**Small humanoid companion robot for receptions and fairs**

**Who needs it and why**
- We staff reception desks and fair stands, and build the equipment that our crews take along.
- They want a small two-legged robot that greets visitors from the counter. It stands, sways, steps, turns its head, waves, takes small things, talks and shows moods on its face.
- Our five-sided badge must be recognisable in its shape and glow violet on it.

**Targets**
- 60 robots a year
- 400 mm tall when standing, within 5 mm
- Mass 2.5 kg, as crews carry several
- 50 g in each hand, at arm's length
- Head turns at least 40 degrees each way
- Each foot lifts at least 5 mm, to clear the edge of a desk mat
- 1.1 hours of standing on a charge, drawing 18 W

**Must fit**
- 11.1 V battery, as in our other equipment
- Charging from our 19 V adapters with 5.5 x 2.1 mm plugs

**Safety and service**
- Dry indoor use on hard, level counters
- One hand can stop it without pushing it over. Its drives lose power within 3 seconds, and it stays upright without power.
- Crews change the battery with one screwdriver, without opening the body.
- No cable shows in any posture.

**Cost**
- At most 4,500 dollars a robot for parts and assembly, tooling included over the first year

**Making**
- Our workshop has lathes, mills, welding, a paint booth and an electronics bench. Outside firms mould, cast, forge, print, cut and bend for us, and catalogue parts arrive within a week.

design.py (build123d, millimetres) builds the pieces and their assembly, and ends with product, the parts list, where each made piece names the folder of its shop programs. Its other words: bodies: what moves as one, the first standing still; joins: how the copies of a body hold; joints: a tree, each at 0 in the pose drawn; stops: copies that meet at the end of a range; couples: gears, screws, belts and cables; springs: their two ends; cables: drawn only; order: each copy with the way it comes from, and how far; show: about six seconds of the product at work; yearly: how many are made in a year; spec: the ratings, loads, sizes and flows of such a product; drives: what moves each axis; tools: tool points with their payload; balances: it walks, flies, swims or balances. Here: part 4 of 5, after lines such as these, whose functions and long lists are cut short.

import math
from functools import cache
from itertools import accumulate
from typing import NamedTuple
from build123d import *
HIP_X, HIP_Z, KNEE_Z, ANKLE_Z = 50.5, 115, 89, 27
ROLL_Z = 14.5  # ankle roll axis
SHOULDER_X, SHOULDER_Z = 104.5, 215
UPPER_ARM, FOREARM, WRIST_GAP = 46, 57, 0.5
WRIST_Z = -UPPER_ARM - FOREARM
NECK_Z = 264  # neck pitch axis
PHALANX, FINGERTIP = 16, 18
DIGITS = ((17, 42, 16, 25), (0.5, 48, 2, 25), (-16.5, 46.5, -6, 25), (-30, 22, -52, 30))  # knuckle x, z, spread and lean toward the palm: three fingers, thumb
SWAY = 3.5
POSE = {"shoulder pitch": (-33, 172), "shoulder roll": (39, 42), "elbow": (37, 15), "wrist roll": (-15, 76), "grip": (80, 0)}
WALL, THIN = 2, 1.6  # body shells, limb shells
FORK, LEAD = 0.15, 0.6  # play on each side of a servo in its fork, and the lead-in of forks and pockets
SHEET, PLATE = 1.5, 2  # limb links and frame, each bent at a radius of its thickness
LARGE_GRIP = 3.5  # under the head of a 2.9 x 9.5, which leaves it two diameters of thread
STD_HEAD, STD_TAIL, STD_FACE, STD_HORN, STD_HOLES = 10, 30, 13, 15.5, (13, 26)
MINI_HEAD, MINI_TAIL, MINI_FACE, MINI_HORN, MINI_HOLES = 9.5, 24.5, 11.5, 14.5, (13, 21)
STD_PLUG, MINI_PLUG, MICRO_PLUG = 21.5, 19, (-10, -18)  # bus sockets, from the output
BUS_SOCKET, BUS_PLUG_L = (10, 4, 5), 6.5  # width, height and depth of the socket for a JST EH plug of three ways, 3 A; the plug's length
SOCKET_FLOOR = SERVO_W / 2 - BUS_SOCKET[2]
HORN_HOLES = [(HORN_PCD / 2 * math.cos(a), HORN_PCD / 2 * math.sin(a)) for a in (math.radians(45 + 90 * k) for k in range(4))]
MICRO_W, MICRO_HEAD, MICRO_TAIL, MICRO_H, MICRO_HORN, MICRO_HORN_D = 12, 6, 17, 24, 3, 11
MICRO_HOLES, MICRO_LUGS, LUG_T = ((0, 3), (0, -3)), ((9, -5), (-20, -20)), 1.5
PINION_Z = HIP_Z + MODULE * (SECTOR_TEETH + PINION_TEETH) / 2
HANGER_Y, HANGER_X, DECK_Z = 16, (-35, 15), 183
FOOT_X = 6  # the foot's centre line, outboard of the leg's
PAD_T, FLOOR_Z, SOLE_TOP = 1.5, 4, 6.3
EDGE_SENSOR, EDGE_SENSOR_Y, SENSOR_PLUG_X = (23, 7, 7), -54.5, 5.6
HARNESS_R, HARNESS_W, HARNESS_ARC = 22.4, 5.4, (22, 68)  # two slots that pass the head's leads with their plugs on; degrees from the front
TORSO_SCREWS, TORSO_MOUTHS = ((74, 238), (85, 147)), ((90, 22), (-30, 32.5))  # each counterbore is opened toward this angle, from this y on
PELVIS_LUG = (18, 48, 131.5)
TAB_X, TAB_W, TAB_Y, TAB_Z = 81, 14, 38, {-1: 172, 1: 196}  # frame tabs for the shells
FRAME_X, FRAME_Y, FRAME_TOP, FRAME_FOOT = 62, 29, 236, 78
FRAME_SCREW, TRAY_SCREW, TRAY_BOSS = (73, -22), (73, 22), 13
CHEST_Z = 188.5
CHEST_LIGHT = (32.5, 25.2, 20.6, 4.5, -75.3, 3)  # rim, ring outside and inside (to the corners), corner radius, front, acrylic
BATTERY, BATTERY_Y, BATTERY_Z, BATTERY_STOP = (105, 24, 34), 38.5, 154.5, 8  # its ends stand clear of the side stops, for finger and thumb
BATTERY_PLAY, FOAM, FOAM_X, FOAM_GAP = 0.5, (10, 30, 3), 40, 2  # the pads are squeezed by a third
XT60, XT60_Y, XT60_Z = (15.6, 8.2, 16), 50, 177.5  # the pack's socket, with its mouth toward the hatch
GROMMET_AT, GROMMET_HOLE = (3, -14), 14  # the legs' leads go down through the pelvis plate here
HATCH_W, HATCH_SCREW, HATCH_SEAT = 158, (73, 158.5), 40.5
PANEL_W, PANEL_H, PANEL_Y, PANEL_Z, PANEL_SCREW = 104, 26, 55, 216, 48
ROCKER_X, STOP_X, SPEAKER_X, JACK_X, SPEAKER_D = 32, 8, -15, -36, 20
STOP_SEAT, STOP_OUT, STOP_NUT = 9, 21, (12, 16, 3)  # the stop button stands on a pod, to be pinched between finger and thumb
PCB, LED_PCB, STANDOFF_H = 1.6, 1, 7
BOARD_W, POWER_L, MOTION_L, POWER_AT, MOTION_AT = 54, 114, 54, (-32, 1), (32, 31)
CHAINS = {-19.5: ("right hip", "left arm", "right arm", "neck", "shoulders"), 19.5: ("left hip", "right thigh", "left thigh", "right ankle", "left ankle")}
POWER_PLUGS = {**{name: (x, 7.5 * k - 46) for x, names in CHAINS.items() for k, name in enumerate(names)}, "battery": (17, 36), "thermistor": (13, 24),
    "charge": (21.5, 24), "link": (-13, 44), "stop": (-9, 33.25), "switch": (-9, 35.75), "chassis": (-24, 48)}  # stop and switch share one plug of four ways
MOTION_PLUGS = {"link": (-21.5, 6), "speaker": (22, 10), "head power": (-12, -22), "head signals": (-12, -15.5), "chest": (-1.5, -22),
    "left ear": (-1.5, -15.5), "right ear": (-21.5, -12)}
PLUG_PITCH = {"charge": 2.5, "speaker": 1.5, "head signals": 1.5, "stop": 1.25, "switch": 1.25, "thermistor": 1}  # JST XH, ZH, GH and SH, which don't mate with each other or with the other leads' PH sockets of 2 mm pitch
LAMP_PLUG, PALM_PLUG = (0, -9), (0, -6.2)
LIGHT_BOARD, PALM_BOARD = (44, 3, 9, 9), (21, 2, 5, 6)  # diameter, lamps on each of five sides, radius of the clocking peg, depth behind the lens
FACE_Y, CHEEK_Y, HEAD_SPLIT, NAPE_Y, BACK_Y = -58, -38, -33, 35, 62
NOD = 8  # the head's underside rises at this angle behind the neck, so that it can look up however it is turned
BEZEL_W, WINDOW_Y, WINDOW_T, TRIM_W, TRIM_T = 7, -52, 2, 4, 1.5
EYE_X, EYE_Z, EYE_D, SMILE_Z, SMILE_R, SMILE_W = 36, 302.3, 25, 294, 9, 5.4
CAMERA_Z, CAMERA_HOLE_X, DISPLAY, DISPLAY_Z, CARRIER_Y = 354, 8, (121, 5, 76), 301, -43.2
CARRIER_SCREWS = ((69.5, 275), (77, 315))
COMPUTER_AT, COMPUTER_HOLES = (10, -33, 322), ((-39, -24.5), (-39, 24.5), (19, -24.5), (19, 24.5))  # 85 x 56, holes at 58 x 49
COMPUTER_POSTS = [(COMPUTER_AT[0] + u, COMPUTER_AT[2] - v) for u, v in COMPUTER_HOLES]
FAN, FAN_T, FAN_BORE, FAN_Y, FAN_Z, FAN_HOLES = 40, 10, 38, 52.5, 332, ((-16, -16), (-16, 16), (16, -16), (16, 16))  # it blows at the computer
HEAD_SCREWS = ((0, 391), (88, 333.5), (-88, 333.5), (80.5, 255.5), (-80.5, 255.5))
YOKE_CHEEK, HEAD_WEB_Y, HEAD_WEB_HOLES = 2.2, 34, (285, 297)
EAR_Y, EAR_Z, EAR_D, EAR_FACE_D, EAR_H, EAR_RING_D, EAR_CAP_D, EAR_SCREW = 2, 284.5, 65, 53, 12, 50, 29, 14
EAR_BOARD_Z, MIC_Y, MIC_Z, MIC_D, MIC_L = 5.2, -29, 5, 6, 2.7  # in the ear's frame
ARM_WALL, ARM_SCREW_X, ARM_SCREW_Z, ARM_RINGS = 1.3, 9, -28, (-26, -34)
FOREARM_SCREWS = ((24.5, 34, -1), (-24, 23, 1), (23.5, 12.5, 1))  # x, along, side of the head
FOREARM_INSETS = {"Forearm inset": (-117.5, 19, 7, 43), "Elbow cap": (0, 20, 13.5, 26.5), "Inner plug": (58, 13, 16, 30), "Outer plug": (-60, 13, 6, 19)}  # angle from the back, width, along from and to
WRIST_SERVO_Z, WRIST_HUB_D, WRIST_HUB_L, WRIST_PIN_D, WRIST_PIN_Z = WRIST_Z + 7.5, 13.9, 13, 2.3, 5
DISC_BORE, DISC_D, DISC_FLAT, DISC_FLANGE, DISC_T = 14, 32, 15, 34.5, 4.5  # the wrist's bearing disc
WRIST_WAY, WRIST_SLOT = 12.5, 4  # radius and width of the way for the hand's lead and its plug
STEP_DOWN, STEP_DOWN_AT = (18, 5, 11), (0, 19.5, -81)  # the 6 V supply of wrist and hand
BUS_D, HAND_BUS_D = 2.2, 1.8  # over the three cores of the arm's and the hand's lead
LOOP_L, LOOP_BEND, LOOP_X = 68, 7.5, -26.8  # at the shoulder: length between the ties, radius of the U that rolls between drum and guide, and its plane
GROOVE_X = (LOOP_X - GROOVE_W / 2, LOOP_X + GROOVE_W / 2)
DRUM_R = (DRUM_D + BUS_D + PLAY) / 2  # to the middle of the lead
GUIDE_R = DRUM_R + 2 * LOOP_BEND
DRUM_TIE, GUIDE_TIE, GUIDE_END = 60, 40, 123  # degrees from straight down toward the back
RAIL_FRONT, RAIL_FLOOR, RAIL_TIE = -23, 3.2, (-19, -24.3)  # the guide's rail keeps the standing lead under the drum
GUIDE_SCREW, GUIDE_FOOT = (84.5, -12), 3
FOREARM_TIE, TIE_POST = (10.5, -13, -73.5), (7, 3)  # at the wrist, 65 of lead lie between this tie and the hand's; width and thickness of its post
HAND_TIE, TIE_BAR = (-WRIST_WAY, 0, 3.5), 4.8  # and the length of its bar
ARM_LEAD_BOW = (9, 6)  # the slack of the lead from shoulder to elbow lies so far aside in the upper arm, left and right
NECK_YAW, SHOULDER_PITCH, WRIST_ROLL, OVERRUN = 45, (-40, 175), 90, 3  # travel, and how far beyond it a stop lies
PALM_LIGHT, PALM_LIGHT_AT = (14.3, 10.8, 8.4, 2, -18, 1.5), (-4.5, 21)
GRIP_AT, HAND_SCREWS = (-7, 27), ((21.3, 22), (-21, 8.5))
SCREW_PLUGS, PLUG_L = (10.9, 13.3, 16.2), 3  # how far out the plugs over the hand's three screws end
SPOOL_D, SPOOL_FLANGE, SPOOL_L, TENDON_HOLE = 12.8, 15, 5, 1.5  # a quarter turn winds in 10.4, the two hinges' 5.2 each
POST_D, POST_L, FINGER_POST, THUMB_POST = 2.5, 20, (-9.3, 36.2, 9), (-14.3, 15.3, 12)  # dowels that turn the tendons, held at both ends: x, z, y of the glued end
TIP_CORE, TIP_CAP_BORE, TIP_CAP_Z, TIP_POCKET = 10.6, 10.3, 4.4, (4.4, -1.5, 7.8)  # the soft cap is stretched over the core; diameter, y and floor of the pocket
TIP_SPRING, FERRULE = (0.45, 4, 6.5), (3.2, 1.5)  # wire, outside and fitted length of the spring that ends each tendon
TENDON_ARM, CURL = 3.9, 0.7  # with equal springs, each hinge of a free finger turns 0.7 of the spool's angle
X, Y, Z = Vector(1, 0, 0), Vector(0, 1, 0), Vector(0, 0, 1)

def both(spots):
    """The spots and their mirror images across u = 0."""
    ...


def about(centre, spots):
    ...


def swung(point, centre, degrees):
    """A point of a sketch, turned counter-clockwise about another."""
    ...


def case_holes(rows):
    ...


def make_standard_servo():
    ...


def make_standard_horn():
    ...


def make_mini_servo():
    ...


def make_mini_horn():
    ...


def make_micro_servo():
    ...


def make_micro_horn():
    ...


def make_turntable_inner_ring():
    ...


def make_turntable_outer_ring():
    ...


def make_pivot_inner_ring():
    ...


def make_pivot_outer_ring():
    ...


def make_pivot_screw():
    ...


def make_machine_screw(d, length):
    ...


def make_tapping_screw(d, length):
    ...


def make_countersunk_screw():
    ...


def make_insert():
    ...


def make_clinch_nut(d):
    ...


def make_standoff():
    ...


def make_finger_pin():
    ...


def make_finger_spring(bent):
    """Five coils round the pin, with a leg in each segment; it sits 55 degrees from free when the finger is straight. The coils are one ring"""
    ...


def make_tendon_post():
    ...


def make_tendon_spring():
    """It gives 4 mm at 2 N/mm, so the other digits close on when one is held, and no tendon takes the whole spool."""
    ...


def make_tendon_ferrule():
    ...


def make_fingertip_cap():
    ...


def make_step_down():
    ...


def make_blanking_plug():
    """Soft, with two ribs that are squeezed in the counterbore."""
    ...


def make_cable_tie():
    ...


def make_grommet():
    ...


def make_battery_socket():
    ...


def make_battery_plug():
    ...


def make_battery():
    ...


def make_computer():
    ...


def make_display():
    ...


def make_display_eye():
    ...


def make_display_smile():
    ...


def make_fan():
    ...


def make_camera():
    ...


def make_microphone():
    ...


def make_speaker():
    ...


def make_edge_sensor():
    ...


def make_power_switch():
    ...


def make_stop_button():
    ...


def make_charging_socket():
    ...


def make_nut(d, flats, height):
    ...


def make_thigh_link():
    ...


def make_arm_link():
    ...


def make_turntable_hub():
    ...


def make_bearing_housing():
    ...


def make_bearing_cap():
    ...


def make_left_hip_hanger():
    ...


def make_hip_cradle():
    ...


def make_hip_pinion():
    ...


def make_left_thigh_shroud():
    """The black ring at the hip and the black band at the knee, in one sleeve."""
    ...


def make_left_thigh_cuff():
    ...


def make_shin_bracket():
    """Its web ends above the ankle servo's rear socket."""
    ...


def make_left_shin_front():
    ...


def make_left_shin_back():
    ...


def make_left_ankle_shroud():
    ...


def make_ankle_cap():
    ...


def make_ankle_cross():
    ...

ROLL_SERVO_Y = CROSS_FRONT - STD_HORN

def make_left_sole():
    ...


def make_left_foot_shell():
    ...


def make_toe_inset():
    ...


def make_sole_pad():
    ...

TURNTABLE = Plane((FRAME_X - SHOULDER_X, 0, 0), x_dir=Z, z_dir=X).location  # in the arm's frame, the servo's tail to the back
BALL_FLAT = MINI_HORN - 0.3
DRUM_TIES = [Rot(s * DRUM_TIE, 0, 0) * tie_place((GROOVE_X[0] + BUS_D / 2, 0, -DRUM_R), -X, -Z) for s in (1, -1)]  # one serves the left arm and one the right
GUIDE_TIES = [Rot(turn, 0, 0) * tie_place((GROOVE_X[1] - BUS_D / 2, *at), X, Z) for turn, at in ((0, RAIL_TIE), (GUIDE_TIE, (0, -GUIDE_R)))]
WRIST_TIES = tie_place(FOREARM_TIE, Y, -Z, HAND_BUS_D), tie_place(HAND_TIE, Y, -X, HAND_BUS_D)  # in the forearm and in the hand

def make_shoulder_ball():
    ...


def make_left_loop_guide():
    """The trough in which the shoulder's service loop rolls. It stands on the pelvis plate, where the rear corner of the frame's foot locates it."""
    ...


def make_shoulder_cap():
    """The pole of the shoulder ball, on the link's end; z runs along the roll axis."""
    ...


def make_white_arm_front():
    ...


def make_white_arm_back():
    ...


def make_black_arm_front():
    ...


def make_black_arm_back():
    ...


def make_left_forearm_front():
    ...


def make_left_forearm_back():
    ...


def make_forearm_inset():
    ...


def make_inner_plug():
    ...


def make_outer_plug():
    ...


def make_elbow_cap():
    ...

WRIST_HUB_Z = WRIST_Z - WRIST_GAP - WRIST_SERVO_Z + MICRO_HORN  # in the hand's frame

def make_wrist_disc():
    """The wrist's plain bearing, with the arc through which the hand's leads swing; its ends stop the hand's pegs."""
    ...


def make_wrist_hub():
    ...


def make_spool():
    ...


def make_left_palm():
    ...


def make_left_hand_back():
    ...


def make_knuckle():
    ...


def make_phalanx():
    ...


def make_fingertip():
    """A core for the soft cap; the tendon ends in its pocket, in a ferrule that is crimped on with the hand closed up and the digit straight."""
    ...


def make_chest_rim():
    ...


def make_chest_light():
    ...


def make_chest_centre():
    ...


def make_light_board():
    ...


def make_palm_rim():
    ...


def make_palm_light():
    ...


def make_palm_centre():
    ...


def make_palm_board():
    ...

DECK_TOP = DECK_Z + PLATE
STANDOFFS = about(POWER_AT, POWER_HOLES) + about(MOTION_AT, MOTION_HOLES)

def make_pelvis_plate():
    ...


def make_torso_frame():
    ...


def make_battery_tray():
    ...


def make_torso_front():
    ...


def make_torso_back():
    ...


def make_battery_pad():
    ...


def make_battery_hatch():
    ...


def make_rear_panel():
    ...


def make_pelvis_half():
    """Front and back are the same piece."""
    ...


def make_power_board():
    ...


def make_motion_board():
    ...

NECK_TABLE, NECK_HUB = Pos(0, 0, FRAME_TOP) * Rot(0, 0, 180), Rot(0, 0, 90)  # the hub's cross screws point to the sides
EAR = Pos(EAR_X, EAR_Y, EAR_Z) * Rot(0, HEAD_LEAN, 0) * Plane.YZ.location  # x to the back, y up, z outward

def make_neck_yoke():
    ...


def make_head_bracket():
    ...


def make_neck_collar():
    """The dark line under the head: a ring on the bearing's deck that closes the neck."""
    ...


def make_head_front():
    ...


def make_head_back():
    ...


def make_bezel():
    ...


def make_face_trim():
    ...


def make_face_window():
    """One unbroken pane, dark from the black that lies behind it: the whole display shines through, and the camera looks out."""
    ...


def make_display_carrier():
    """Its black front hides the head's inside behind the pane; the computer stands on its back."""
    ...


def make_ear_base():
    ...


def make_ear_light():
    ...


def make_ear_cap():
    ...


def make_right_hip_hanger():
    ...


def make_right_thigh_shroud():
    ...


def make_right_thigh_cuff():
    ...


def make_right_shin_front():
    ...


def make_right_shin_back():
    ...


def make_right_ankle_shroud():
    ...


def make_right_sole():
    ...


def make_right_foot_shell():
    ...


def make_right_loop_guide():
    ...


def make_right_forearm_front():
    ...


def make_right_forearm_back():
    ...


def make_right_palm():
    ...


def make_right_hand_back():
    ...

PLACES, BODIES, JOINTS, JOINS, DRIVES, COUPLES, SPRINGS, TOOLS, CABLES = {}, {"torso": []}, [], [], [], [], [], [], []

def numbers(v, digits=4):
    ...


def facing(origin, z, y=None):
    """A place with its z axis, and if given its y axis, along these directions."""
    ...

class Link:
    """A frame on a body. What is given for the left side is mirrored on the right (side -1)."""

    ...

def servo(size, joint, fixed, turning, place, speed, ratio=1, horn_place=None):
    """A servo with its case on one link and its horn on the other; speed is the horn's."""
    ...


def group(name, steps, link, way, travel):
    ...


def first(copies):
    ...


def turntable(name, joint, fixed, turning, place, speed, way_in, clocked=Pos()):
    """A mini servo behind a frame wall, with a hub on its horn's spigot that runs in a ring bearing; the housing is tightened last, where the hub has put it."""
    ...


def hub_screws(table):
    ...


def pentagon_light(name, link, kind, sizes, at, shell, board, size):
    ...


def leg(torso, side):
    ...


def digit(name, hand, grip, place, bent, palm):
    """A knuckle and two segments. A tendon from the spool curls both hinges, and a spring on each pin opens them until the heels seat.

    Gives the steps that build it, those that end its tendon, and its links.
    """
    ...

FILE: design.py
def arm(torso, side):
    name = "left" if side > 0 else "right"
    Side, pose = name.title(), {joint: angles[side < 0] for joint, angles in POSE.items()}
    root = Link("torso", torso.frame, side).at(Pos(SHOULDER_X, 0, SHOULDER_Z))
    shoulder = root.hinge(f"{name} shoulder pitch", f"{name} shoulder", (0, 0, 0), -X, SHOULDER_PITCH, pose["shoulder pitch"])
    upper = shoulder.hinge(f"{name} shoulder roll", f"{name} upper arm", (0, 0, 0), -Y, (20, 145), pose["shoulder roll"])
    fore = upper.hinge(f"{name} elbow", f"{name} forearm", (0, 0, -UPPER_ARM), Y, (0, 80), pose["elbow"])
    hand = fore.hinge(f"{name} wrist roll", f"{name} hand", (0, 0, WRIST_Z), -Z, (-WRIST_ROLL, WRIST_ROLL), pose["wrist roll"]).at(facing((0, 0, WRIST_Z - WRIST_GAP), -Z, X))
    grip_place = facing((GRIP_AT[0], 0, GRIP_AT[1]), -X, Z)
    winch = hand.hinge(f"{name} grip", f"{name} spool", grip_place.position, X, (0, 90), pose["grip"])

    spool, hub_place = winch.put("Spool", grip_place * Pos(0, 0, MICRO_HORN)), Pos(0, 0, WRIST_HUB_Z) * Rot(0, 0, 90)
    grip_drive = [first(servo("Micro", f"{name} grip", hand, winch, grip_place, 120)),
        hand.bring(spool, -X, 10), winch.at(grip_place).screws("Screw M2x8", MICRO_HOLES, Z, MICRO_HORN + SPOOL_L)]
    wrist_pair = servo("Micro", f"{name} wrist roll", fore, hand, facing((0, 0, WRIST_SERVO_Z), -Z, X), 180, horn_place=hub_place * Pos(0, 0, -MICRO_HORN))
    wrist_drive = [first(wrist_pair), hand.fit("Wrist hub", hub_place, Z), hand.at(hub_place).screws("Screw M2x16", MICRO_HOLES, Z, WRIST_HUB_L),
        fore.fit("Wrist disc", Pos(0, 0, WRIST_Z + DISC_T / 2), -Z, 20)]
    palm, hand_back = hand.put(f"{Side} palm"), hand.put(f"{Side} hand back")
    digits = [digit(f"{name} {finger}", hand, f"{name} grip", place, round(CURL * pose["grip"], 1), palm) for finger, place in zip(("little", "middle", "index", "thumb"), DIGITS)]
    light = pentagon_light(f"{name} palm light", hand, "Palm", PALM_LIGHT, PALM_LIGHT_AT, palm, "Palm board", PALM_BOARD)
    TOOLS.append({"on": palm, "at": hand.point((-6, -26, 32)), "payload_kg": 0.05})
    hand_steps = [
        first(hand_back),
        hand.bring([hand.put("Tendon post", facing((x, end, z), -Y), glue=hand_back) for x, z, end in (FINGER_POST, THUMB_POST)], -Y, 25),
        *group(f"{name} grip drive", grip_drive, hand, -Y, 25),
        hand.screws("Screw 2.2x6.5", [(GRIP_AT[0] - z, GRIP_AT[1] + y) for y, z in MICRO_LUGS], Y, -LUG_T / 2, -1),
        hand.ties(WRIST_TIES[1:], hand_back),
        *group(f"{name} palm", [first(palm), *light, *(step for steps, _, _ in digits for step in steps)], hand, -Y, 50),
        *group(f"{name} wrist drive", wrist_drive, hand, -Z, 25),
        hand.screws("Screw 2.2x9.5", HAND_SCREWS, Y, 3),
        hand.screws("Screw 2.2x22", [(0, WRIST_PIN_Z)], Y, 9.5),
        hand.bring([hand.put("Blanking plug", facing((x, y, z), Y), press=hand_back) for (x, z), y in zip((*HAND_SCREWS, (0, WRIST_PIN_Z)), SCREW_PLUGS)], Y, 15),
        *(step for _, ends, _ in digits for step in ends),
    ]
    back = fore.put(f"{Side} forearm back")
    forearm_steps = [first(back), fore.fit("Step-down", Pos(STEP_DOWN_AT), -Y, 30, glue=back), *group(f"{name} hand", hand_steps, fore, -Y, 50),
        fore.screws("Screw 2.2x6.5", [(y, WRIST_SERVO_Z - z) for y, z in MICRO_LUGS], Y, -LUG_T / 2, -1), fore.ties(WRIST_TIES[:1], back)]

    colour, face = "White" if side > 0 else "Black", MINI_HORN + SHEET
    links = {s: upper.put("Arm link", facing((0, s * MINI_HORN, 0), Y * s, Z)) for s in (1, -1)}
    on_link = lambda z, s: upper.screws("Screw M2x5", about((0, z), HORN_HOLES), Y, s * face, s)
    drum, guide = shoulder.put("Shoulder ball", Rot(0, 0, 90 - 90 * side)), root.put(f"{Side} loop guide")
    steps = [
        first(drum),
        shoulder.bring(servo("Mini", f"{name} shoulder roll", shoulder, upper, facing((0, 0, 0), -Y * side, X), 180), -Y * side, 35),
        shoulder.screws("Screw M2x6", [(v, u) for u, v in case_holes(MINI_HOLES[1:])], Y, side * BALL_FLAT, side),
        shoulder.ties(DRUM_TIES[:1], drum),
        upper.bring(links[1], Y, 15),
        on_link(0, 1),
        fore.bring(servo("Mini", f"{name} elbow", fore, upper, facing((0, 0, -UPPER_ARM), -Y, Z), 180), -Y, 25),
        on_link(-UPPER_ARM, 1),
        upper.bring(links[-1], -Y, 15),
        *(on_link(z, -1) for z in (0, -UPPER_ARM)),
        *(upper.fit("Shoulder cap", facing((0, 0, 0), Y * s, Z), Y * s, glue=link) for s, link in links.items()),
        *(upper.fit(f"{colour} arm {part}", Pos(), Y * s, 30) for part, s in (("front", -1), ("back", 1))),
        upper.screws("Screw 2.2x9.5", both([(ARM_SCREW_X, ARM_SCREW_Z)]), Y, 3 * side, side),
        *group(f"{name} forearm", forearm_steps, fore, Y, 50),
        fore.screws("Screw M2x8", [(u, v - UPPER_ARM) for u, v in case_holes(MINI_HOLES[1:])], Y, MINI_FACE + 4),
        fore.bring(front := fore.put(f"{Side} forearm front"), -Y, 40),
        *(fore.screws("Screw 2.2x9.5", [(x, -UPPER_ARM - along)], Y, 3 * head, head) for x, along, head in FOREARM_SCREWS),
        *(fore.fit(piece, Rot(0, 0, turn), Y.rotate(Axis.Z, turn), 8, glue=back if abs(turn) < 90 else front) for piece, (turn, *_) in FOREARM_INSETS.items()),
    ]
    table = turntable(f"{name} shoulder", f"{name} shoulder pitch", root, shoulder, TURNTABLE, 180, X * -50)
    mounting = [
        root.bring(guide, [Z * 3, X * 25], 0),
        root.screws("Screw M2x6", about((-SHOULDER_X, 0), [GUIDE_SCREW]), Z, DECK_TOP + GUIDE_FOOT - SHOULDER_Z),
        *group(f"{name} arm", steps, root, X, 30),
        *hub_screws(shoulder.at(TURNTABLE)),
        root.ties(GUIDE_TIES, guide),
    ]
    return table, mounting, (root, shoulder, upper, fore, hand, winch, [links for *_, links in digits])


def neck_and_head(torso):
    neck = torso.hinge("neck yaw", "neck", (0, 0, FRAME_TOP), Z, (-NECK_YAW, NECK_YAW))
    head = neck.hinge("neck pitch", "head", (0, 0, NECK_Z), X, (-NOD, NOD))
    bracket, web = head.put("Head bracket"), [(0, z) for z in HEAD_WEB_HOLES]
    neck_steps = [
        first(neck.put("Neck yoke")),
        neck.bring(servo("Mini", "neck pitch", neck, head, facing((0, 0, NECK_Z), X, -Y), 90), Z, 25),
        *(neck.screws("Screw M2x6", [(-v, NECK_Z + u) for u, v in case_holes(MINI_HOLES[1:])], X, s * (MINI_FACE + FORK + YOKE_CHEEK), s) for s in (1, -1)),
        *group("head bracket", [first(bracket), head.screws("Clinch nut M3", web, Y, HEAD_WEB_Y, -1, press=bracket)], head, Z, 25),
        *(head.screws("Screw M2x6", about((0, NECK_Z), HORN_HOLES[:2]), X, s * (MINI_HORN + FORK + PLATE), s) for s in (1, -1)),
    ]
    back_steps, ears = [first(head.put("Head back"))], [Link("head", head.frame, side).at(EAR) for side in (1, -1)]
    back_steps += [head.fit("Fan", facing((0, FAN_Y, FAN_Z), -Y, Z), -Y, 90), head.screws("Screw 2.9x16", about((0, FAN_Z), FAN_HOLES), Y, FAN_Y - FAN_T, -1)]
    for ear in ears:
        base = ear.put("Ear base")
        back_steps += [
            ear.bring(base, Z, 15),
            ear.screws("Screw 2.2x6.5", both([(EAR_SCREW, 0)]), Z, WALL),
            ear.fit("Microphone", facing((0, MIC_Y + MIC_L, MIC_Z), -Y), [Y * 8, Z * 15], glue=base),
            ear.fit("Light board", Pos(0, 0, EAR_BOARD_Z), Z),
            ear.screws("Screw 2.2x6.5", [(0, 0)], Z, EAR_BOARD_Z + LED_PCB),
            ear.bring(lens := ear.put("Ear light", Pos(0, 0, EAR_H - 2), glue=base), Z, 10),
            ear.fit("Ear cap", Pos(0, 0, EAR_H + 1), Z, glue=lens),
        ]
    front, carrier = head.put("Head front"), head.put("Display carrier")
    pane = facing((0, WINDOW_Y + WINDOW_T, 0), -Y, Z)
    window = head.put("Face window", pane, glue=front)
    glass = facing((0, CARRIER_Y - DISPLAY[1], 0), -Y, Z)
    display = [head.put("Display", Pos(0, CARRIER_Y - DISPLAY[1] / 2, DISPLAY_Z), glue=carrier),
        *(head.put("Display eye", glass * Pos(x, EYE_Z)) for x in (EYE_X, -EYE_X)), head.put("Display smile", glass * Pos(0, SMILE_Z))]
    screen = [
        first(carrier),
        head.bring(display, -Y, 15),
        head.fit("Camera", Pos(0, CARRIER_Y + WALL, CAMERA_Z), Y),
        head.screws("Screw 2.2x6.5", both([(CAMERA_HOLE_X, CAMERA_Z)]), Y, CARRIER_Y + WALL + 1),
        head.fit("Computer", facing(COMPUTER_AT, Y, -Z), Y),
        head.screws("Screw 2.2x6.5", COMPUTER_POSTS, Y, COMPUTER_AT[1] + PCB),
    ]
    face_steps = [
        first(front),
        head.bring(window, -Y, 20),
        head.fit("Bezel", Pos(), -Y, glue=window),
        head.fit("Face trim", pane * Pos(0, 0, WINDOW_T), -Y, glue=window),
        *group("screen", screen, head, Y, 30),
        head.screws("Screw 2.2x6.5", both(CARRIER_SCREWS), Y, CARRIER_Y + WALL),
    ]
    steps = [
        *group("neck", neck_steps, neck, Z, 20),
        *hub_screws(neck.at(NECK_TABLE * NECK_HUB)),
        *group("back of the head", back_steps, head, Y, 110),
        head.screws("Screw M3x8", web, Y, HEAD_WEB_Y + PLATE + 4),
        *group("face", face_steps, head, -Y, 40),
        head.screws("Screw 2.9x9.5", HEAD_SCREWS, Y, HEAD_SPLIT + LARGE_GRIP),
    ]
    return turntable("neck", "neck yaw", torso, neck, NECK_TABLE, 120, Y * 70, NECK_HUB), steps, (neck, head, ears)


def torso_shells(torso):
    x, y, z = PELVIS_LUG
    front, back = torso.put("Torso front"), torso.put("Torso back")
    pelvis = lambda s: [torso.fit("Pelvis half", Rot(0, 0, 90 + 90 * s), [Y * -s * 8, Z * -30]), torso.screws("Screw 2.2x6.5", both([(x, z)]), Y, s * y, -s)]
    rear = torso.at(facing((0, PANEL_Y, PANEL_Z), Y, Z))
    panel, hatch, pack = rear.put("Rear panel"), torso.put("Battery hatch"), BATTERY_Y + BATTERY[1] / 2
    panel_steps = [
        first(panel),
        rear.fit("Speaker", Pos(SPEAKER_X, 0, 0), -Z, glue=panel),
        rear.fit("Power switch", Pos(ROCKER_X, 0, WALL), Z, 25, snap=panel),
        rear.fit("Stop button nut", facing((STOP_X, STOP_SEAT - WALL, STOP_OUT), -Y, X), -Z, 35),
        rear.fit("Stop button", facing((STOP_X, STOP_SEAT, STOP_OUT), Y), Y, 20),
        rear.fit("Charging socket", Pos(JACK_X, 0, WALL), Z, 20),
        rear.fit("Socket nut", Pos(JACK_X, 0, -4), -Z, 20),
    ]
    return [
        *group("chest", [first(front), *pentagon_light("chest light", torso, "Chest", CHEST_LIGHT, (0, CHEST_Z), front, "Light board", LIGHT_BOARD), *pelvis(-1)], torso, -Y, 90),
        torso.screws("Screw 2.9x9.5", both([(TAB_X, TAB_Z[-1])]), Y, -TAB_Y),
        # The panel's leads are long enough to be plugged in while the back is held open.
        *group("back", [first(back), *pelvis(1), *group("rear panel", panel_steps, rear, Z, 45), rear.screws("Screw 2.2x6.5", both([(PANEL_SCREW, 0)]), Z, WALL)], torso, Y, 90),
        torso.screws("Screw M3x8", both([(TAB_X, TAB_Z[1])]), Y, TAB_Y + PLATE + 4),
        torso.screws("Screw 2.9x9.5", both(TORSO_SCREWS), Y, LARGE_GRIP),
        torso.fit("Battery", Pos(0, BATTERY_Y, BATTERY_Z), Y, 60),
        torso.fit("Battery plug", PACK_PLACE, Y, 35, press=PACK_SOCKET),
        *group("hatch", [first(hatch), torso.bring([torso.put("Battery pad", facing((x, pack + FOAM_GAP, BATTERY_Z), -Y, Z), glue=hatch) for x in (FOAM_X, -FOAM_X)], -Y, 10)],
            torso, Y, 40),
        torso.screws("Screw 2.9x9.5", both([HATCH_SCREW]), Y, HATCH_SEAT + 3),
    ]


TORSO_LINK = Link("torso", Pos(0, 0, (HIP_Z - ROLL_Z) * (math.cos(math.radians(SWAY)) - 1)))
PELVIS_PLATE, FRAME, BOARD_Z = TORSO_LINK.put("Pelvis plate"), TORSO_LINK.put("Torso frame"), DECK_Z + STANDOFF_H
TRAY, POSTS = TORSO_LINK.put("Battery tray"), {spot: TORSO_LINK.put("Standoff", Pos(*spot, DECK_Z), press=PELVIS_PLATE) for spot in STANDOFFS}
PACK_PLACE = facing((0, XT60_Y, XT60_Z), Y, Z)
PACK_SOCKET = TORSO_LINK.put("Battery socket", PACK_PLACE, glue=TRAY)
LEGS, ARMS, NECK = [leg(TORSO_LINK, s) for s in (1, -1)], [arm(TORSO_LINK, s) for s in (1, -1)], neck_and_head(TORSO_LINK)
ORDER = [
    first(PELVIS_PLATE),
    TORSO_LINK.bring(POSTS.values(), -Z, 15),
    TORSO_LINK.screws("Clinch nut M3", both([FRAME_SCREW]), Z, DECK_Z, -1, press=PELVIS_PLATE),
    TORSO_LINK.screws("Clinch nut M3", both([(TAB_X, TAB_Z[1])]), Y, TAB_Y, -1, press=PELVIS_PLATE),
    TORSO_LINK.fit("Grommet", Pos(*GROMMET_AT, DECK_Z), Z, snap=PELVIS_PLATE),
    *LEGS[0][0],
    *LEGS[1][0],
    TORSO_LINK.fit("Power board", Pos(*POWER_AT, BOARD_Z), Z),
    TORSO_LINK.fit("Motion board", Pos(*MOTION_AT, BOARD_Z), Z),
    TORSO_LINK.screws("Screw M2.5x6", STANDOFFS, Z, BOARD_Z + PCB),
    *group("frame", [first(FRAME), TORSO_LINK.fit("Neck collar", Pos(), Z, 20, glue=FRAME), *NECK[0], *ARMS[0][0], *ARMS[1][0]], TORSO_LINK, Z, 40),
    TORSO_LINK.screws("Screw M3x6", both([FRAME_SCREW]), Z, DECK_TOP + PLATE),
    *group("tray", [first(TRAY), TORSO_LINK.bring(PACK_SOCKET, Z, 15)], TORSO_LINK, [Z * -4, Y * 60], 0),
    TORSO_LINK.screws("Screw 2.9x16", both([TRAY_SCREW]), Z, DECK_TOP + PLATE),
    *ARMS[0][1],
    *ARMS[1][1],
    *NECK[1],
    *torso_shells(TORSO_LINK),
]


# ================================================================ Cables
class Pins(NamedTuple):
    """A point at which the cores lie in a row, as in a plug: its middle, and the step from pin to pin."""

    at: Vector
    step: Vector

def cable(kind, *runs):
    """Cores side by side through runs of (link, point, point, ...); they leave each point along the arc through its neighbours."""
    d, *cores = kind
    stations = [(link, *(p if isinstance(p, Pins) else (p, None))) for link, *points in runs for p in points]
    spots = [Vector(link.point(at)) for link, at, _ in stations]
    ways = [(b - a) / (b - a).length ** 2 for a, b in zip(spots, spots[1:])]
    ways = [way.normalized() for way in (ways[0], *(a + b for a, b in zip(ways, ways[1:])), ways[-1])]
    sides = list(accumulate(ways, lambda side, way: (side - way * side.dot(way)).normalized(), initial=X + Y / 50))[1:]
    r = 0 if len(cores) == 1 else d / 2 / math.sin(math.pi / len(cores))
    for k, core in enumerate(cores):
        c, s = r * math.cos(2 * math.pi * k / len(cores)), r * math.sin(2 * math.pi * k / len(cores))
        aside = [Vector(link.way(step)) * (k - (len(cores) - 1) / 2) if step else side * c + way.cross(side) * s for (link, _, step), way, side in zip(stations, ways, sides)]
        through = [[link.body, numbers(p + off, 2), numbers(way, 2)] for (link, *_), p, off, way in zip(stations, spots, aside, ways)]
        CABLES.append({"d": d, "finish": core if " " in core else f"{core} rubber", "through": through})


def socket(link, floor, way, length=BUS_PLUG_L):
    """The first run of a cable: straight out of a socket, for the length of its plug."""
    return link, *(Vector(floor) + way * along for along in (0, length - 1.5, length))


def plug(name, board=POWER_AT, length=8, row=X, pitch=2):
    """The same from a socket on one of the two boards, each core from its own pin."""
    x, y = about(board, [(POWER_PLUGS if board == POWER_AT else MOTION_PLUGS)[name]])[0]
    step = next((X * math.copysign(2.5, column) for column, names in CHAINS.items() if name in names), row * PLUG_PITCH.get(name, pitch))
    link, *points = socket(TORSO_LINK, (x, y, BOARD_Z + PCB), Z, length)
    return link, *(Pins(p, step) for p in points)


def back(run):
    return run[0], *run[:0:-1]


# Diameter of a core, and the cores in the order of their pins. Servo leads carry ground, supply and data in thin-walled PTFE wire: 0.35 mm2, and 0.25 behind the step-down.
BUS, HAND_BUS = ((d, "black", "red", "grey") for d in (1, 0.8))
MIC_LEAD, SIGNALS = (0.4, "black", "red", "grey", "grey"), (0.65, "black", "grey", "grey", "grey")
PACK_LEAD, CHARGE, TWIN = (2.6, "black", "red"), (1.2, "black", "red"), (0.65, "red", "black")
HEAD_POWER, LINK = (1, "red", "red", "black", "black"), (0.9, "red", "red", "black", "black", "grey", "grey", "grey", "grey")
BOND, DISPLAY_FLEX, CAMERA_FLEX, TENDON = (1, "black"), (0.3, "grey"), (0.3, "grey"), (0.5, "white cord")  # tendons are braided polyethylene, 300 N


def through_deck(name, degrees):
    """A leg's lead, from its plug over the power board's edge and down through the grommet."""
    start, (x, y) = plug(name), swung((GROMMET_AT[0] + 3.6, GROMMET_AT[1]), GROMMET_AT, degrees)
    a, b = start[-1].at, Vector(x, y, 198)
    rise = Z * (4 + (b - a).length / 9)
    return *start, a + (b - a) * 0.2 + rise, a + (b - a) * 0.8 + rise, b, (x, y, DECK_TOP + 3), (x, y, DECK_Z - 2)


def leg_cables(hip, cradle, thigh, shin, ankle, foot):
    name, turn = ("left", lambda a: a) if hip.side > 0 else ("right", lambda a: 180 - a)
    roll_y, top, knee, low = -HANGER_Y - PLATE - STD_FACE, HIP_Z + STD_PLUG, KNEE_Z - STD_PLUG, ANKLE_Z + STD_PLUG
    cable(BUS, through_deck(f"{name} hip", turn(-60)), (hip, (-47, -15, 176.5), (-38, roll_y + 2, 177), (-25.5, roll_y, 179)), back(socket(hip, (-STD_PLUG, roll_y, PINION_Z + SOCKET_FLOOR), Z)))
    cable(BUS, through_deck(f"{name} thigh", turn(60)), (hip, (-43, 8, 160), (-32, 10, 142)), (cradle, (-18, 13.4, top), (-10, 13.8, top), (-4, 14.2, top)), back(socket(cradle, (0, SOCKET_FLOOR, top), Y)))
    cable(BUS, socket(cradle, (0, -SOCKET_FLOOR, top), -Y), (cradle, (4, -14.4, top - 0.5), (9.3, -14.2, 130), (9.5, -14, HIP_Z)),
        (thigh, (8, -15, 103)), (shin, (7, -15, 89), (12, -14.5, 80.5), (18, -14.5, 73), (13.5, -15, knee), (4, -15, knee)), back(socket(shin, (0, -SOCKET_FLOOR, knee), -Y)))
    cable(BUS, through_deck(f"{name} ankle", turn(0)), (hip, (-43, -1, 160), (-31, -14, 141)), (cradle, (-18, -14, 132), (-10.5, -14.2, 124), (-9.5, -14, HIP_Z)), (thigh, (-8, -15, 103)),
        (shin, (-6, -15, 89), (-3, -21, 76), (11, -20, 64), (18.5, -8, 55), (18.5, 6, 50), (13, 14.2, low), (4, 14.6, low)), back(socket(shin, (0, SOCKET_FLOOR, low), Y)))
    sensor = lambda s: socket(foot, (FOOT_X + s * SENSOR_PLUG_X, EDGE_SENSOR_Y, FLOOR_Z + EDGE_SENSOR[2] - BUS_SOCKET[2]), Z)
    cable(BUS, socket(shin, (0, -SOCKET_FLOOR, low), -Y), (shin, (2.5, -16, 47.5), (5.5, -18, 41.5)),
        (foot, (3, -30, 30.5), (-11, -38, 27.5), (-12.5, -47, 22.5), (-6, -52.5, 20.5), (-0.7, -54.2, 17)), back(sensor(-1)))
    cable(BUS, sensor(1), (foot, (11.6, -52.5, 21), (13, -45, 27.5), (18.5, -36, 29.5)), back(socket(foot, (STD_PLUG, ROLL_SERVO_Y, ROLL_Z + SOCKET_FLOOR), Z)))


def shoulder_loop(root, shoulder):
    """The arm's lead along the rail, up the guide, round a U and back along the drum. As the arm rises, the U rolls down and pays lead from the guide onto the drum."""
    tied = DRUM_TIE - POSE["shoulder pitch"][root.side < 0]
    turn = (math.degrees(LOOP_L - math.pi * LOOP_BEND) + GUIDE_R * GUIDE_TIE + DRUM_R * tied) / (GUIDE_R + DRUM_R)
    at = lambda r, degrees: swung((0, -r), (0, 0), degrees)

    def arc(x, r, start, end):
        count = math.ceil(abs(end - start) / 15)
        return [(x, *at(r, start + (end - start) * k / count)) for k in range(count + 1)]

    on_drum, on_guide = GROOVE_X[0] + BUS_D / 2, GROOVE_X[1] - BUS_D / 2
    rail = [(on_guide, *spot) for spot in ((RAIL_FRONT, RAIL_TIE[1]), RAIL_TIE, (-12, RAIL_TIE[1]), (2, -25), (12, -25.5), at(GUIDE_R, GUIDE_TIE - 5))]
    bend = [(LOOP_X, *swung(at(GUIDE_R, turn), at(GUIDE_R - LOOP_BEND, turn), degrees)) for degrees in range(30, 180, 30)]
    return ((root, (-33.5, -34.5, -15), (-28, -30, -22), *rail, *arc(on_guide, GUIDE_R, GUIDE_TIE, turn), *bend),
        (shoulder, *arc(on_drum, DRUM_R, DRUM_TIE + turn - tied, DRUM_TIE), *arc(LOOP_X, DRUM_R, 45, 30), (-26, 4.2, -14.9), (-23.3, 1.5, -15.9), (-20.3, 0.3, -14.6)))


def wrist_loop(fore, hand):
    """The hand's lead from the post in the forearm, in a free turn through the forearm's empty front half, and down the disc's slot to the bar in the hand."""
    if fore.side > 0:
        turn = ((19.5, -15, -78.5), (19.5, -17.3, -84), (16, -20.5, -87), (10.5, -23.8, -88), (4.5, -24.5, -88), (-0.5, -22, -89), (-2, -17.5, -92))
        slot = ((-13.3, -3.6, -7), (-WRIST_WAY, -0.8, -2))
    else:
        turn = ((19.5, -15.5, -78.5), (20, -16.5, -84.5), (16.5, -17, -89.5), (11.5, -16.5, -92), (5.5, -15, -93), (0, -12.5, -93.5), (-5, -9.5, -94.5))
        slot = ((-10.7, 3.8, -6.5), (-12.2, 0.7, -2))
    through = lambda tie, way: [Vector(tie) + way * along for along in (-2, 0, 2)]
    return (fore, *through(FOREARM_TIE, X), (16, -13.7, -74.6), *turn), (hand, *slot, *through(HAND_TIE, Z))


def arm_cables(root, shoulder, upper, fore, hand, winch, digits):
    side, torso = root.side, Link("torso", TORSO_LINK.frame, root.side)
    over = ((-44, -41, 208), (0, -45, 214), (50, -38, 208)) if side > 0 else ((55, -33, 204),)
    cable(BUS, plug("left arm" if side > 0 else "right arm"), (torso, *over, (64, -36, 205)), *shoulder_loop(root, shoulder), back(socket(shoulder, (-MINI_PLUG, 0, -SOCKET_FLOOR), -Z)))
    elbow, bow = lambda s: socket(fore, (s * SOCKET_FLOOR, 0, -UPPER_ARM - MINI_PLUG), X * s), ARM_LEAD_BOW[side < 0]
    cable(BUS, socket(shoulder, (-MINI_PLUG, 0, SOCKET_FLOOR), Z), (shoulder, (-15.5, 0, 14.8), (-9, 0, 15.8), (0, 0, 16), (12, 0, 11), (16, 0, 0)),
        (upper, (2, 0, -18), (1, 0, -22.5), (0, bow / 2, -28), (-4, bow, -33), (-12.5, bow, -37.5)), (fore, (-15, 0, -53), (-15.5, 0, -61.5)), back(elbow(-1)))
    (px, pz), gx, gz = (MICRO_PLUG[0], WRIST_SERVO_Z - MICRO_PLUG[1]), GRIP_AT[0] - MICRO_PLUG[1], GRIP_AT[1] + MICRO_PLUG[0]
    micro = lambda link, x, z, s: socket(link, (x, s * (MICRO_W / 2 - 2), z), Y * s, 4.5)
    unit = lambda s: socket(fore, Vector(STEP_DOWN_AT) + X * (s * STEP_DOWN[0] / 2), X * s, 2)
    cable(BUS, elbow(1), (fore, (15.5, 2, -68), (16.5, 12, -77), (14.5, 18, -80.5)), back(unit(1)))
    cable(HAND_BUS, unit(-1), (fore, (-14, 17, -80.5), (-12, 12, -78.3)), back(micro(fore, px, pz, 1)))
    cable(HAND_BUS, micro(fore, px, pz, -1), (fore, (-8.7, -11.7, -77.2), (-5.5, -13, -76.4), (3, -13, -74)), *wrist_loop(fore, hand),
        (hand, (-12.2, 1, 8.2), (-11.2, 3.8, 9.7), (-9.3, 8, 10), (-5.5, 11.3, 11), (1, 12, 14), (gx - 3, 11.5, gz)), back(micro(hand, gx, gz, 1)))
    board_y, (lx, lz) = PALM_LIGHT[4] + PALM_LIGHT[5] + PALM_BOARD[3] + LED_PCB, PALM_LIGHT_AT
    cable(TWIN, micro(hand, gx, gz, -1), (hand, (gx - 1, -10.5, gz - 3), (gx - 5, -8.5, gz - 6), (lx + 3, -7.8, lz + PALM_PLUG[1] - 2.5),
        Pins(Vector(lx + PALM_PLUG[0], board_y, lz + PALM_PLUG[1]), X * -side)))
    r, tendon, (_, y, floor) = SPOOL_D / 2 + TENDON[0], TENDON[0] - TENDON_ARM, TIP_POCKET
    drum = lambda degrees: (GRIP_AT[0] - MICRO_HORN - SPOOL_L / 2, -r * math.cos(math.radians(degrees)), GRIP_AT[1] - r * math.sin(math.radians(degrees)))
    lap = lambda post, y, *angles: [(post[0] + (POST_D / 2 + 0.35) * math.cos(a), y, post[1] + (POST_D / 2 + 0.35) * math.sin(a)) for a in map(math.radians, angles)]
    guides = (  # little and middle finger turn round one post, the thumb round the other; the index is pulled straight
        (*lap(FINGER_POST, -7.8, 172, 130, 80), (11, -8, 32.6)),
        (*lap(FINGER_POST, -7, 172, 135, 95), (-2, -8, 38.2)),
        ((-14.6, -8, 34),),
        (*lap(THUMB_POST, -2.4, 0, -50, -100), (-20.6, -5, 14.6)),
    )
    for (base, near, far), guide, leaves in zip(digits, guides, (0, 0, 5, 125)):  # the angle at which each leaves the spool
        cable(TENDON, (winch, *(drum(leaves + turn) for turn in (40, 20, 0))), (hand, *(drum(leaves - turn) for turn in (5, 10)), *guide), (base, (0, tendon, -7.2), (0, tendon, -4), (0, tendon, -2.5)), (near, (0, tendon, 4), (0, tendon, PHALANX - 3)),
            (far, (0, tendon, 4), (0, y - 0.3, floor - 1.4), (0, y, floor + 1), (0, y, floor + TIP_SPRING[2] + FERRULE[1])))


def through_neck(degrees):
    """Up through the frame and the collar, so many degrees to the left of the front."""
    a = math.radians(degrees)
    return TORSO_LINK, *((r * math.sin(a), -r * math.cos(a), z) for r, z in ((HARNESS_R, 228), (HARNESS_R, 234), (HARNESS_R, 243), (HARNESS_R - 0.6, 253)))


def trunk_cables(neck, head, ears):
    torso, panel, motion = TORSO_LINK, TORSO_LINK.at(facing((0, PANEL_Y, PANEL_Z), Y, Z)), lambda name: plug(name, MOTION_AT, row=Y if name in ("link", "speaker", "right ear") else X)
    pack, cups = BATTERY_Y + BATTERY[1] / 2, XT60_Y - XT60[2] - 4.5
    cable(PACK_LEAD, (torso, (-28, pack, 156), (-27, pack + 5, 156), (-18, 62, 159), (-5, 65.5, 167), (0, 65, 175.5), (0, XT60_Y + 10.5, XT60_Z), (0, XT60_Y + 8.3, XT60_Z)))
    cable(PACK_LEAD, (torso, (0, cups, XT60_Z), (0, cups - 2, XT60_Z), (0, 21.5, 184), (0, 22.5, 196), (0, 30, 207), (0, 35, 218), (-7.5, 37, 225)), back(plug("battery", length=24.5, row=Y, pitch=7.2)))
    cable(TWIN, (torso, (0, cups + 4.5, XT60_Z + 2.5), (0, cups, XT60_Z + 2.6), (0, 25.5, 185), (0, 26.5, 196), (-5, 29, 203.5), (-15, 27, 203.5)), back(plug("thermistor")))
    cable(CHARGE, (panel, (JACK_X, 0, -11), (JACK_X, 0, -15)), (torso, (30, 31, 218), (18, 31, 214), (9, 42, 210), (-3, 42, 206), (-7, 31, 206.5)), back(plug("charge")))
    cable(BOND, plug("chassis", length=4), (torso, (-61, 47, 200), (-68, 38, 196), (-72, 30, 190), (-TRAY_SCREW[0], TRAY_SCREW[1] + 3, DECK_TOP + PLATE)))
    cable(LINK, plug("link"), (torso, (-39, 48.5, 204), (-20, 50, 203), (0, 48, 203), (8.5, 41, 204)), back(motion("link")))
    cable(TWIN, plug("stop", row=Y), (torso, (-39, 30, 210), (-32, 29, 222), (-20, 37, 228), (-17, 48, 221), (-11, 51, 213)), (panel, (STOP_X, -5, 2), (STOP_X, -5, STOP_OUT - 5)))
    cable(TWIN, plug("switch", row=Y), (torso, (-46, 37, 207), (-48, 33, 219), (-39, 33, 221)), (panel, (ROCKER_X + 3.5, 0, -18), (ROCKER_X + 3.5, 0, -15)))
    cable(TWIN, motion("speaker"), (torso, (50, 38, 206), (36, 33, 208), (21, 38, 210), (16, 43, 215)), (panel, (SPEAKER_X, 0, -9), (SPEAKER_X, 0, -6)))
    lamp_y = CHEST_LIGHT[4] + CHEST_LIGHT[5] + LIGHT_BOARD[3] + LED_PCB
    cable(TWIN, motion("chest"), (torso, (30, 3, 203), (30, -20, 200), (30, -46, 196), (20, -59.5, 193), (10, -60.3, 183),
        (2, -60, CHEST_Z + LAMP_PLUG[1]), Pins(Vector(0, lamp_y, CHEST_Z + LAMP_PLUG[1]), -X)))

    x, yaw = FRAME_X - PLATE - MINI_FACE, FRAME_TOP - PLATE - MINI_FACE
    shoulder = lambda s, way: socket(torso, (s * x, MINI_PLUG, SHOULDER_Z + way * SOCKET_FLOOR), Z * way)
    turner = lambda s: socket(torso, (s * SOCKET_FLOOR, MINI_PLUG, yaw), X * s)
    cable(BUS, plug("shoulders"), (torso, (-51, -11, 202.6), (-x, 0, 202), (-x, 15, 200.5)), back(shoulder(-1, -1)))
    cable(BUS, shoulder(-1, 1), (torso, (-45, 22, 230), (-25, 28, 230.5), (25, 28, 230.5), (45, 22, 230)), back(shoulder(1, 1)))
    cable(BUS, plug("neck"), (torso, (-45, -20, 206), (-26, -8, 214), (-20, 10, yaw), (-15.5, 18, yaw)), back(turner(-1)))
    cable(BUS, turner(1), (torso, (15.5, 18, yaw), (20, 8, yaw), (20.5, -4, yaw)), through_neck(62),
        (neck, (12, -19, 264), (0, -14, 279), (0, 8, 281.5), (0, 16, 279.5)), back(socket(neck, (0, MINI_PLUG, NECK_Z + SOCKET_FLOOR), Z)))

    cx, cy, cz = COMPUTER_AT
    header = lambda x: socket(head, (x, cy + PCB + 8.5, cz - 24.5), Y, 8)
    cable(HEAD_POWER, motion("head power"), (torso, (18, 2, 205), (14, -14, 213), (-6, -20, 218)), through_neck(-35), (head, (-20, -17, 268), (-24, -8, 286), (-22.5, -9.5, 296)), back(header(-22)))
    cable(SIGNALS, motion("head signals"), (torso, (21, 10, 207), (18, -12, 218)), through_neck(32), (head, (12, -24, 268), (10, -14, 286), (10, -10.5, 295)), back(header(10)))
    cable(TWIN, header(-14), (head, (-15, -9, 300), (-21, 10, 312), (-23, 38, 320), (-22.5, 46, 320), (-FAN / 2, FAN_Y - FAN_T / 2, 320)))
    cable(DISPLAY_FLEX, socket(head, (cx - 38.5, cy + PCB + 5.5, cz), Y, 3), (head, (-34, -19, cz), (-41, -25, cz), (-42, -36, cz), (-42, CARRIER_Y, cz)))
    cable(CAMERA_FLEX, socket(head, (cx + 3.5, cy + PCB + 5.5, cz + 16.5), Y, 3), (head, (8, -16, 346), (0, -21, 357), (0, -34, 357), (0, CARRIER_Y + WALL + 1, CAMERA_Z)))
    for ear, name, over in zip(ears, ("left ear", "right ear"), (((28, 11, 205), (22, -10, 218)), ((13, 14, 204), (15, -6, 208), (10, -15, 218), (-10, -16, 222)))):
        s, skull = ear.side, Link("head", head.frame, ear.side)
        cable(TWIN, motion(name), (torso, *over), through_neck(48 * s), (skull, (36, -16, 270), (70, -4, 281)),
            (ear, (0, -4.6, -8), (0, -4.6, 0.5), (0, -6.5, 3.6), Pins(Vector(*LAMP_PLUG, EAR_BOARD_Z), X * -s)))
        cable(MIC_LEAD, header(20 if s > 0 else -5), (skull, *(() if s > 0 else ((9, -7, 301),)), (28, -7, 297), (70, 3, 287)),
            (ear, (4.6, -2, -8), (4.6, -2, 0.5), (5, -7, 3.6), (3.5, -15, 3.6), (0, -22.5, 4.2), (0, MIC_Y + MIC_L, MIC_Z)))


for _, links in LEGS:
    leg_cables(*links)
for *_, links in ARMS:
    arm_cables(*links)
trunk_cables(*NECK[2])


def copies(name, piece):
    return [place * piece for place in PLACES[name]]


if __name__ == "__main__":
    assembly = Compound(children=[
        *copies("Pelvis plate", make_pelvis_plate()),  # Pelvis plate
        *copies("Torso frame", make_torso_frame()),  # Torso frame
        *copies("Battery tray", make_battery_tray()),  # Battery tray
        *copies("Standoff", make_standoff()),  # Standoff
        *copies("Battery socket", make_battery_socket()),  # Battery socket
        *copies("Left hip hanger", make_left_hip_hanger()),  # Left hip hanger
        *copies("Hip cradle", make_hip_cradle()),  # Hip cradle
        *copies("Hip pinion", make_hip_pinion()),  # Hip pinion
        *copies("Pivot outer ring", make_pivot_outer_ring()),  # Pivot outer ring
        *copies("Pivot inner ring", make_pivot_inner_ring()),  # Pivot inner ring
        *copies("Pivot screw", make_pivot_screw()),  # Pivot screw
        *copies("Clinch nut M3", make_clinch_nut(3)),  # Clinch nut M3
        *copies("Standard servo", make_standard_servo()),  # Standard servo
        *copies("Standard horn", make_standard_horn()),  # Standard horn
        *copies("Shin bracket", make_shin_bracket()),  # Shin bracket
        *copies("Insert", make_insert()),  # Insert
        *copies("Thigh link", make_thigh_link()),  # Thigh link
        *copies("Clinch nut M2.5", make_clinch_nut(2.5)),  # Clinch nut M2.5
        *copies("Left thigh shroud", make_left_thigh_shroud()),  # Left thigh shroud
        *copies("Left thigh cuff", make_left_thigh_cuff()),  # Left thigh cuff
        *copies("Left shin back", make_left_shin_back()),  # Left shin back
        *copies("Left shin front", make_left_shin_front()),  # Left shin front
        *copies("Left ankle shroud", make_left_ankle_shroud()),  # Left ankle shroud
        *copies("Ankle cross", make_ankle_cross()),  # Ankle cross
        *copies("Left sole", make_left_sole()),  # Left sole
        *copies("Left foot shell", make_left_foot_shell()),  # Left foot shell
        *copies("Mini servo", make_mini_servo()),  # Mini servo
        *copies("Mini horn", make_mini_horn()),  # Mini horn
        *copies("Edge sensor", make_edge_sensor()),  # Edge sensor
        *copies("Toe inset", make_toe_inset()),  # Toe inset
        *copies("Sole pad", make_sole_pad()),  # Sole pad
        *copies("Ankle cap", make_ankle_cap()),  # Ankle cap
        *copies("Right hip hanger", make_right_hip_hanger()),  # Right hip hanger
        *copies("Right thigh shroud", make_right_thigh_shroud()),  # Right thigh shroud
        *copies("Right thigh cuff", make_right_thigh_cuff()),  # Right thigh cuff
        *copies("Right shin back", make_right_shin_back()),  # Right shin back
        *copies("Right shin front", make_right_shin_front()),  # Right shin front
        *copies("Right ankle shroud", make_right_ankle_shroud()),  # Right ankle shroud
        *copies("Right sole", make_right_sole()),  # Right sole
        *copies("Right foot shell", make_right_foot_shell()),  # Right foot shell
        *copies("Spool", make_spool()),  # Spool
        *copies("Micro servo", make_micro_servo()),  # Micro servo
        *copies("Micro horn", make_micro_horn()),  # Micro horn
        *copies("Wrist hub", make_wrist_hub()),  # Wrist hub
        *copies("Wrist disc", make_wrist_disc()),  # Wrist disc
        *copies("Knuckle", make_knuckle()),  # Knuckle
        *copies("Left finger spring", make_finger_spring(round(CURL * POSE["grip"][0], 1))),  # Left finger spring
        *copies("Phalanx", make_phalanx()),  # Phalanx
        *copies("Finger pin", make_finger_pin()),  # Finger pin
        *copies("Fingertip", make_fingertip()),  # Fingertip
        *copies("Tendon spring", make_tendon_spring()),  # Tendon spring
        *copies("Tendon ferrule", make_tendon_ferrule()),  # Tendon ferrule
        *copies("Fingertip cap", make_fingertip_cap()),  # Fingertip cap
        *copies("Step-down", make_step_down()),  # Step-down
        *copies("Left palm", make_left_palm()),  # Left palm
        *copies("Left hand back", make_left_hand_back()),  # Left hand back
        *copies("Tendon post", make_tendon_post()),  # Tendon post
        *copies("Palm rim", make_palm_rim()),  # Palm rim
        *copies("Palm light", make_palm_light()),  # Palm light
        *copies("Palm centre", make_palm_centre()),  # Palm centre
        *copies("Palm board", make_palm_board()),  # Palm board
        *copies("Blanking plug", make_blanking_plug()),  # Blanking plug
        *copies("Left forearm back", make_left_forearm_back()),  # Left forearm back
        *copies("Arm link", make_arm_link()),  # Arm link
        *copies("Shoulder ball", make_shoulder_ball()),  # Shoulder ball
        *copies("Left loop guide", make_left_loop_guide()),  # Left loop guide
        *copies("Right loop guide", make_right_loop_guide()),  # Right loop guide
        *copies("Cable tie", make_cable_tie()),  # Cable tie
        *copies("Shoulder cap", make_shoulder_cap()),  # Shoulder cap
        *copies("White arm front", make_white_arm_front()),  # White arm front
        *copies("White arm back", make_white_arm_back()),  # White arm back
        *copies("Left forearm front", make_left_forearm_front()),  # Left forearm front
        *copies("Forearm inset", make_forearm_inset()),  # Forearm inset
        *copies("Elbow cap", make_elbow_cap()),  # Elbow cap
        *copies("Inner plug", make_inner_plug()),  # Inner plug
        *copies("Outer plug", make_outer_plug()),  # Outer plug
        *copies("Bearing housing", make_bearing_housing()),  # Bearing housing
        *copies("Bearing cap", make_bearing_cap()),  # Bearing cap
        *copies("Countersunk screw", make_countersunk_screw()),  # Countersunk screw
        *copies("Turntable hub", make_turntable_hub()),  # Turntable hub
        *copies("Turntable outer ring", make_turntable_outer_ring()),  # Turntable outer ring
        *copies("Turntable inner ring", make_turntable_inner_ring()),  # Turntable inner ring
        *copies("Right finger spring", make_finger_spring(round(CURL * POSE["grip"][1], 1))),  # Right finger spring
        *copies("Right palm", make_right_palm()),  # Right palm
        *copies("Right hand back", make_right_hand_back()),  # Right hand back
        *copies("Right forearm back", make_right_forearm_back()),  # Right forearm back
        *copies("Black arm front", make_black_arm_front()),  # Black arm front
        *copies("Black arm back", make_black_arm_back()),  # Black arm back
        *copies("Right forearm front", make_right_forearm_front()),  # Right forearm front
        *copies("Head bracket", make_head_bracket()),  # Head bracket
        *copies("Neck yoke", make_neck_yoke()),  # Neck yoke
        *copies("Head back", make_head_back()),  # Head back
        *copies("Ear base", make_ear_base()),  # Ear base
        *copies("Microphone", make_microphone()),  # Microphone
        *copies("Light board", make_light_board()),  # Light board
        *copies("Ear light", make_ear_light()),  # Ear light
        *copies("Ear cap", make_ear_cap()),  # Ear cap
        *copies("Head front", make_head_front()),  # Head front
        *copies("Display carrier", make_display_carrier()),  # Display carrier
        *copies("Face window", make_face_window()),  # Face window
        *copies("Face trim", make_face_trim()),  # Face trim
        *copies("Display eye", make_display_eye()),  # Display eye
        *copies("Display smile", make_display_smile()),  # Display smile
        *copies("Fan", make_fan()),  # Fan
        *copies("Display", make_display()),  # Display
        *copies("Camera", make_camera()),  # Camera
        *copies("Bezel", make_bezel()),  # Bezel
        *copies("Grommet", make_grommet()),  # Grommet
        *copies("Neck collar", make_neck_collar()),  # Neck collar
        *copies("Computer", make_computer()),  # Computer
        *copies("Power board", make_power_board()),  # Power board
        *copies("Motion board", make_motion_board()),  # Motion board
        *copies("Torso front", make_torso_front()),  # Torso front
        *copies("Torso back", make_torso_back()),  # Torso back
        *copies("Rear panel", make_rear_panel()),  # Rear panel
        *copies("Battery hatch", make_battery_hatch()),  # Battery hatch
        *copies("Speaker", make_speaker()),  # Speaker
        *copies("Power switch", make_power_switch()),  # Power switch
        *copies("Stop button", make_stop_button()),  # Stop button
        *copies("Stop button nut", make_nut(*STOP_NUT)),  # Stop button nut
        *copies("Charging socket", make_charging_socket()),  # Charging socket
        *copies("Socket nut", make_nut(8, 13, 4)),  # Socket nut
        *copies("Chest rim", make_chest_rim()),  # Chest rim
        *copies("Chest light", make_chest_light()),  # Chest light
        *copies("Chest centre", make_chest_centre()),  # Chest centre
        *copies("Pelvis half", make_pelvis_half()),  # Pelvis half
        *copies("Battery", make_battery()),  # Battery
        *copies("Battery plug", make_battery_plug()),  # Battery plug
        *copies("Battery pad", make_battery_pad()),  # Battery pad
        *copies("Screw M2x6", make_machine_screw(2, 6)),  # Screw M2x6
        *copies("Screw M2x16", make_machine_screw(2, 16)),  # Screw M2x16
        *copies("Screw M2x5", make_machine_screw(2, 5)),  # Screw M2x5
        *copies("Screw M2.5x8", make_machine_screw(2.5, 8)),  # Screw M2.5x8
        *copies("Screw M2.5x6", make_machine_screw(2.5, 6)),  # Screw M2.5x6
        *copies("Screw 2.2x9.5", make_tapping_screw(2.2, 9.5)),  # Screw 2.2x9.5
        *copies("Screw 2.2x6.5", make_tapping_screw(2.2, 6.5)),  # Screw 2.2x6.5
        *copies("Screw M3x6", make_machine_screw(3, 6)),  # Screw M3x6
        *copies("Screw M2x8", make_machine_screw(2, 8)),  # Screw M2x8
        *copies("Screw 2.2x22", make_tapping_screw(2.2, 22)),  # Screw 2.2x22
        *copies("Screw M2x10", make_machine_screw(2, 10)),  # Screw M2x10

        *copies("Screw M3x8", make_machine_screw(3, 8)),  # Screw M3x8
        *copies("Screw 2.9x9.5", make_tapping_screw(2.9, 9.5)),  # Screw 2.9x9.5
        *copies("Screw 2.9x16", make_tapping_screw(2.9, 16)),  # Screw 2.9x16
    ])

WHITE, BLACK, DARK, GREY, VIOLET = "#f0eaec paint", "#1b1b1e paint", "#434348 paint", "#85858d paint", "#d9bfff plastic"
SIDED = lambda *names: [f"{side} {name}" for name in names for side in ("Left", "Right")]
MADE = (
    ("PA12", WHITE, ["Head front", "Head back", "Torso front", "Torso back", "Battery hatch", "White arm front", "White arm back", "Elbow cap",
        "Wrist disc", *SIDED("thigh cuff", "shin front", "shin back", "foot shell", "sole", "forearm front", "forearm back", "palm", "hand back")]),
    ("PA12", BLACK, ["Neck collar", "Shoulder ball", "Shoulder cap", "Black arm front",
        "Black arm back", "Knuckle", "Phalanx", "Fingertip", *SIDED("thigh shroud", "ankle shroud")]),
    ("PA12", DARK, ["Pelvis half", "Ear base", "Ear cap", "Chest rim", "Palm rim", "Ankle cap", "Toe inset", "Forearm inset", "Inner plug", "Outer plug", "Rear panel"]),
    ("PA12", GREY, ["Bezel"]),
    ("PA12", "black plastic", ["Hip cradle", "Ankle cross", "Neck yoke", "Display carrier", "Battery tray", *SIDED("loop guide")]),
    ("resin", VIOLET, ["Ear light"]),
    ("acrylic", VIOLET, ["Chest light", "Palm light"]),
    ("acrylic", "#050506 plastic", ["Face trim", "Chest centre"]),
    ("acrylic", "clear", ["Face window"]),
    ("acrylic", "#4b3585 plastic", ["Palm centre"]),
    ("aluminium 5052-H32", "aluminium", ["Pelvis plate", "Torso frame", "Head bracket", "Bearing cap"]),
    ("aluminium 5052-H32", "black anodised aluminium", ["Shin bracket", "Thigh link", "Arm link", *SIDED("hip hanger")]),
    ("aluminium 6061-T6", "aluminium", ["Turntable hub", "Bearing housing", "Wrist hub", "Spool"]),
    ("acetal (POM)", "white plastic", ["Hip pinion"]),
    ("rubber", "#d8d2d4 rubber", ["Sole pad"]),
    ("foam", "black foam", ["Battery pad"]),
    ("FR4", "green", ["Power board", "Motion board"]),
    ("FR4", "white", ["Light board", "Palm board"]),
)
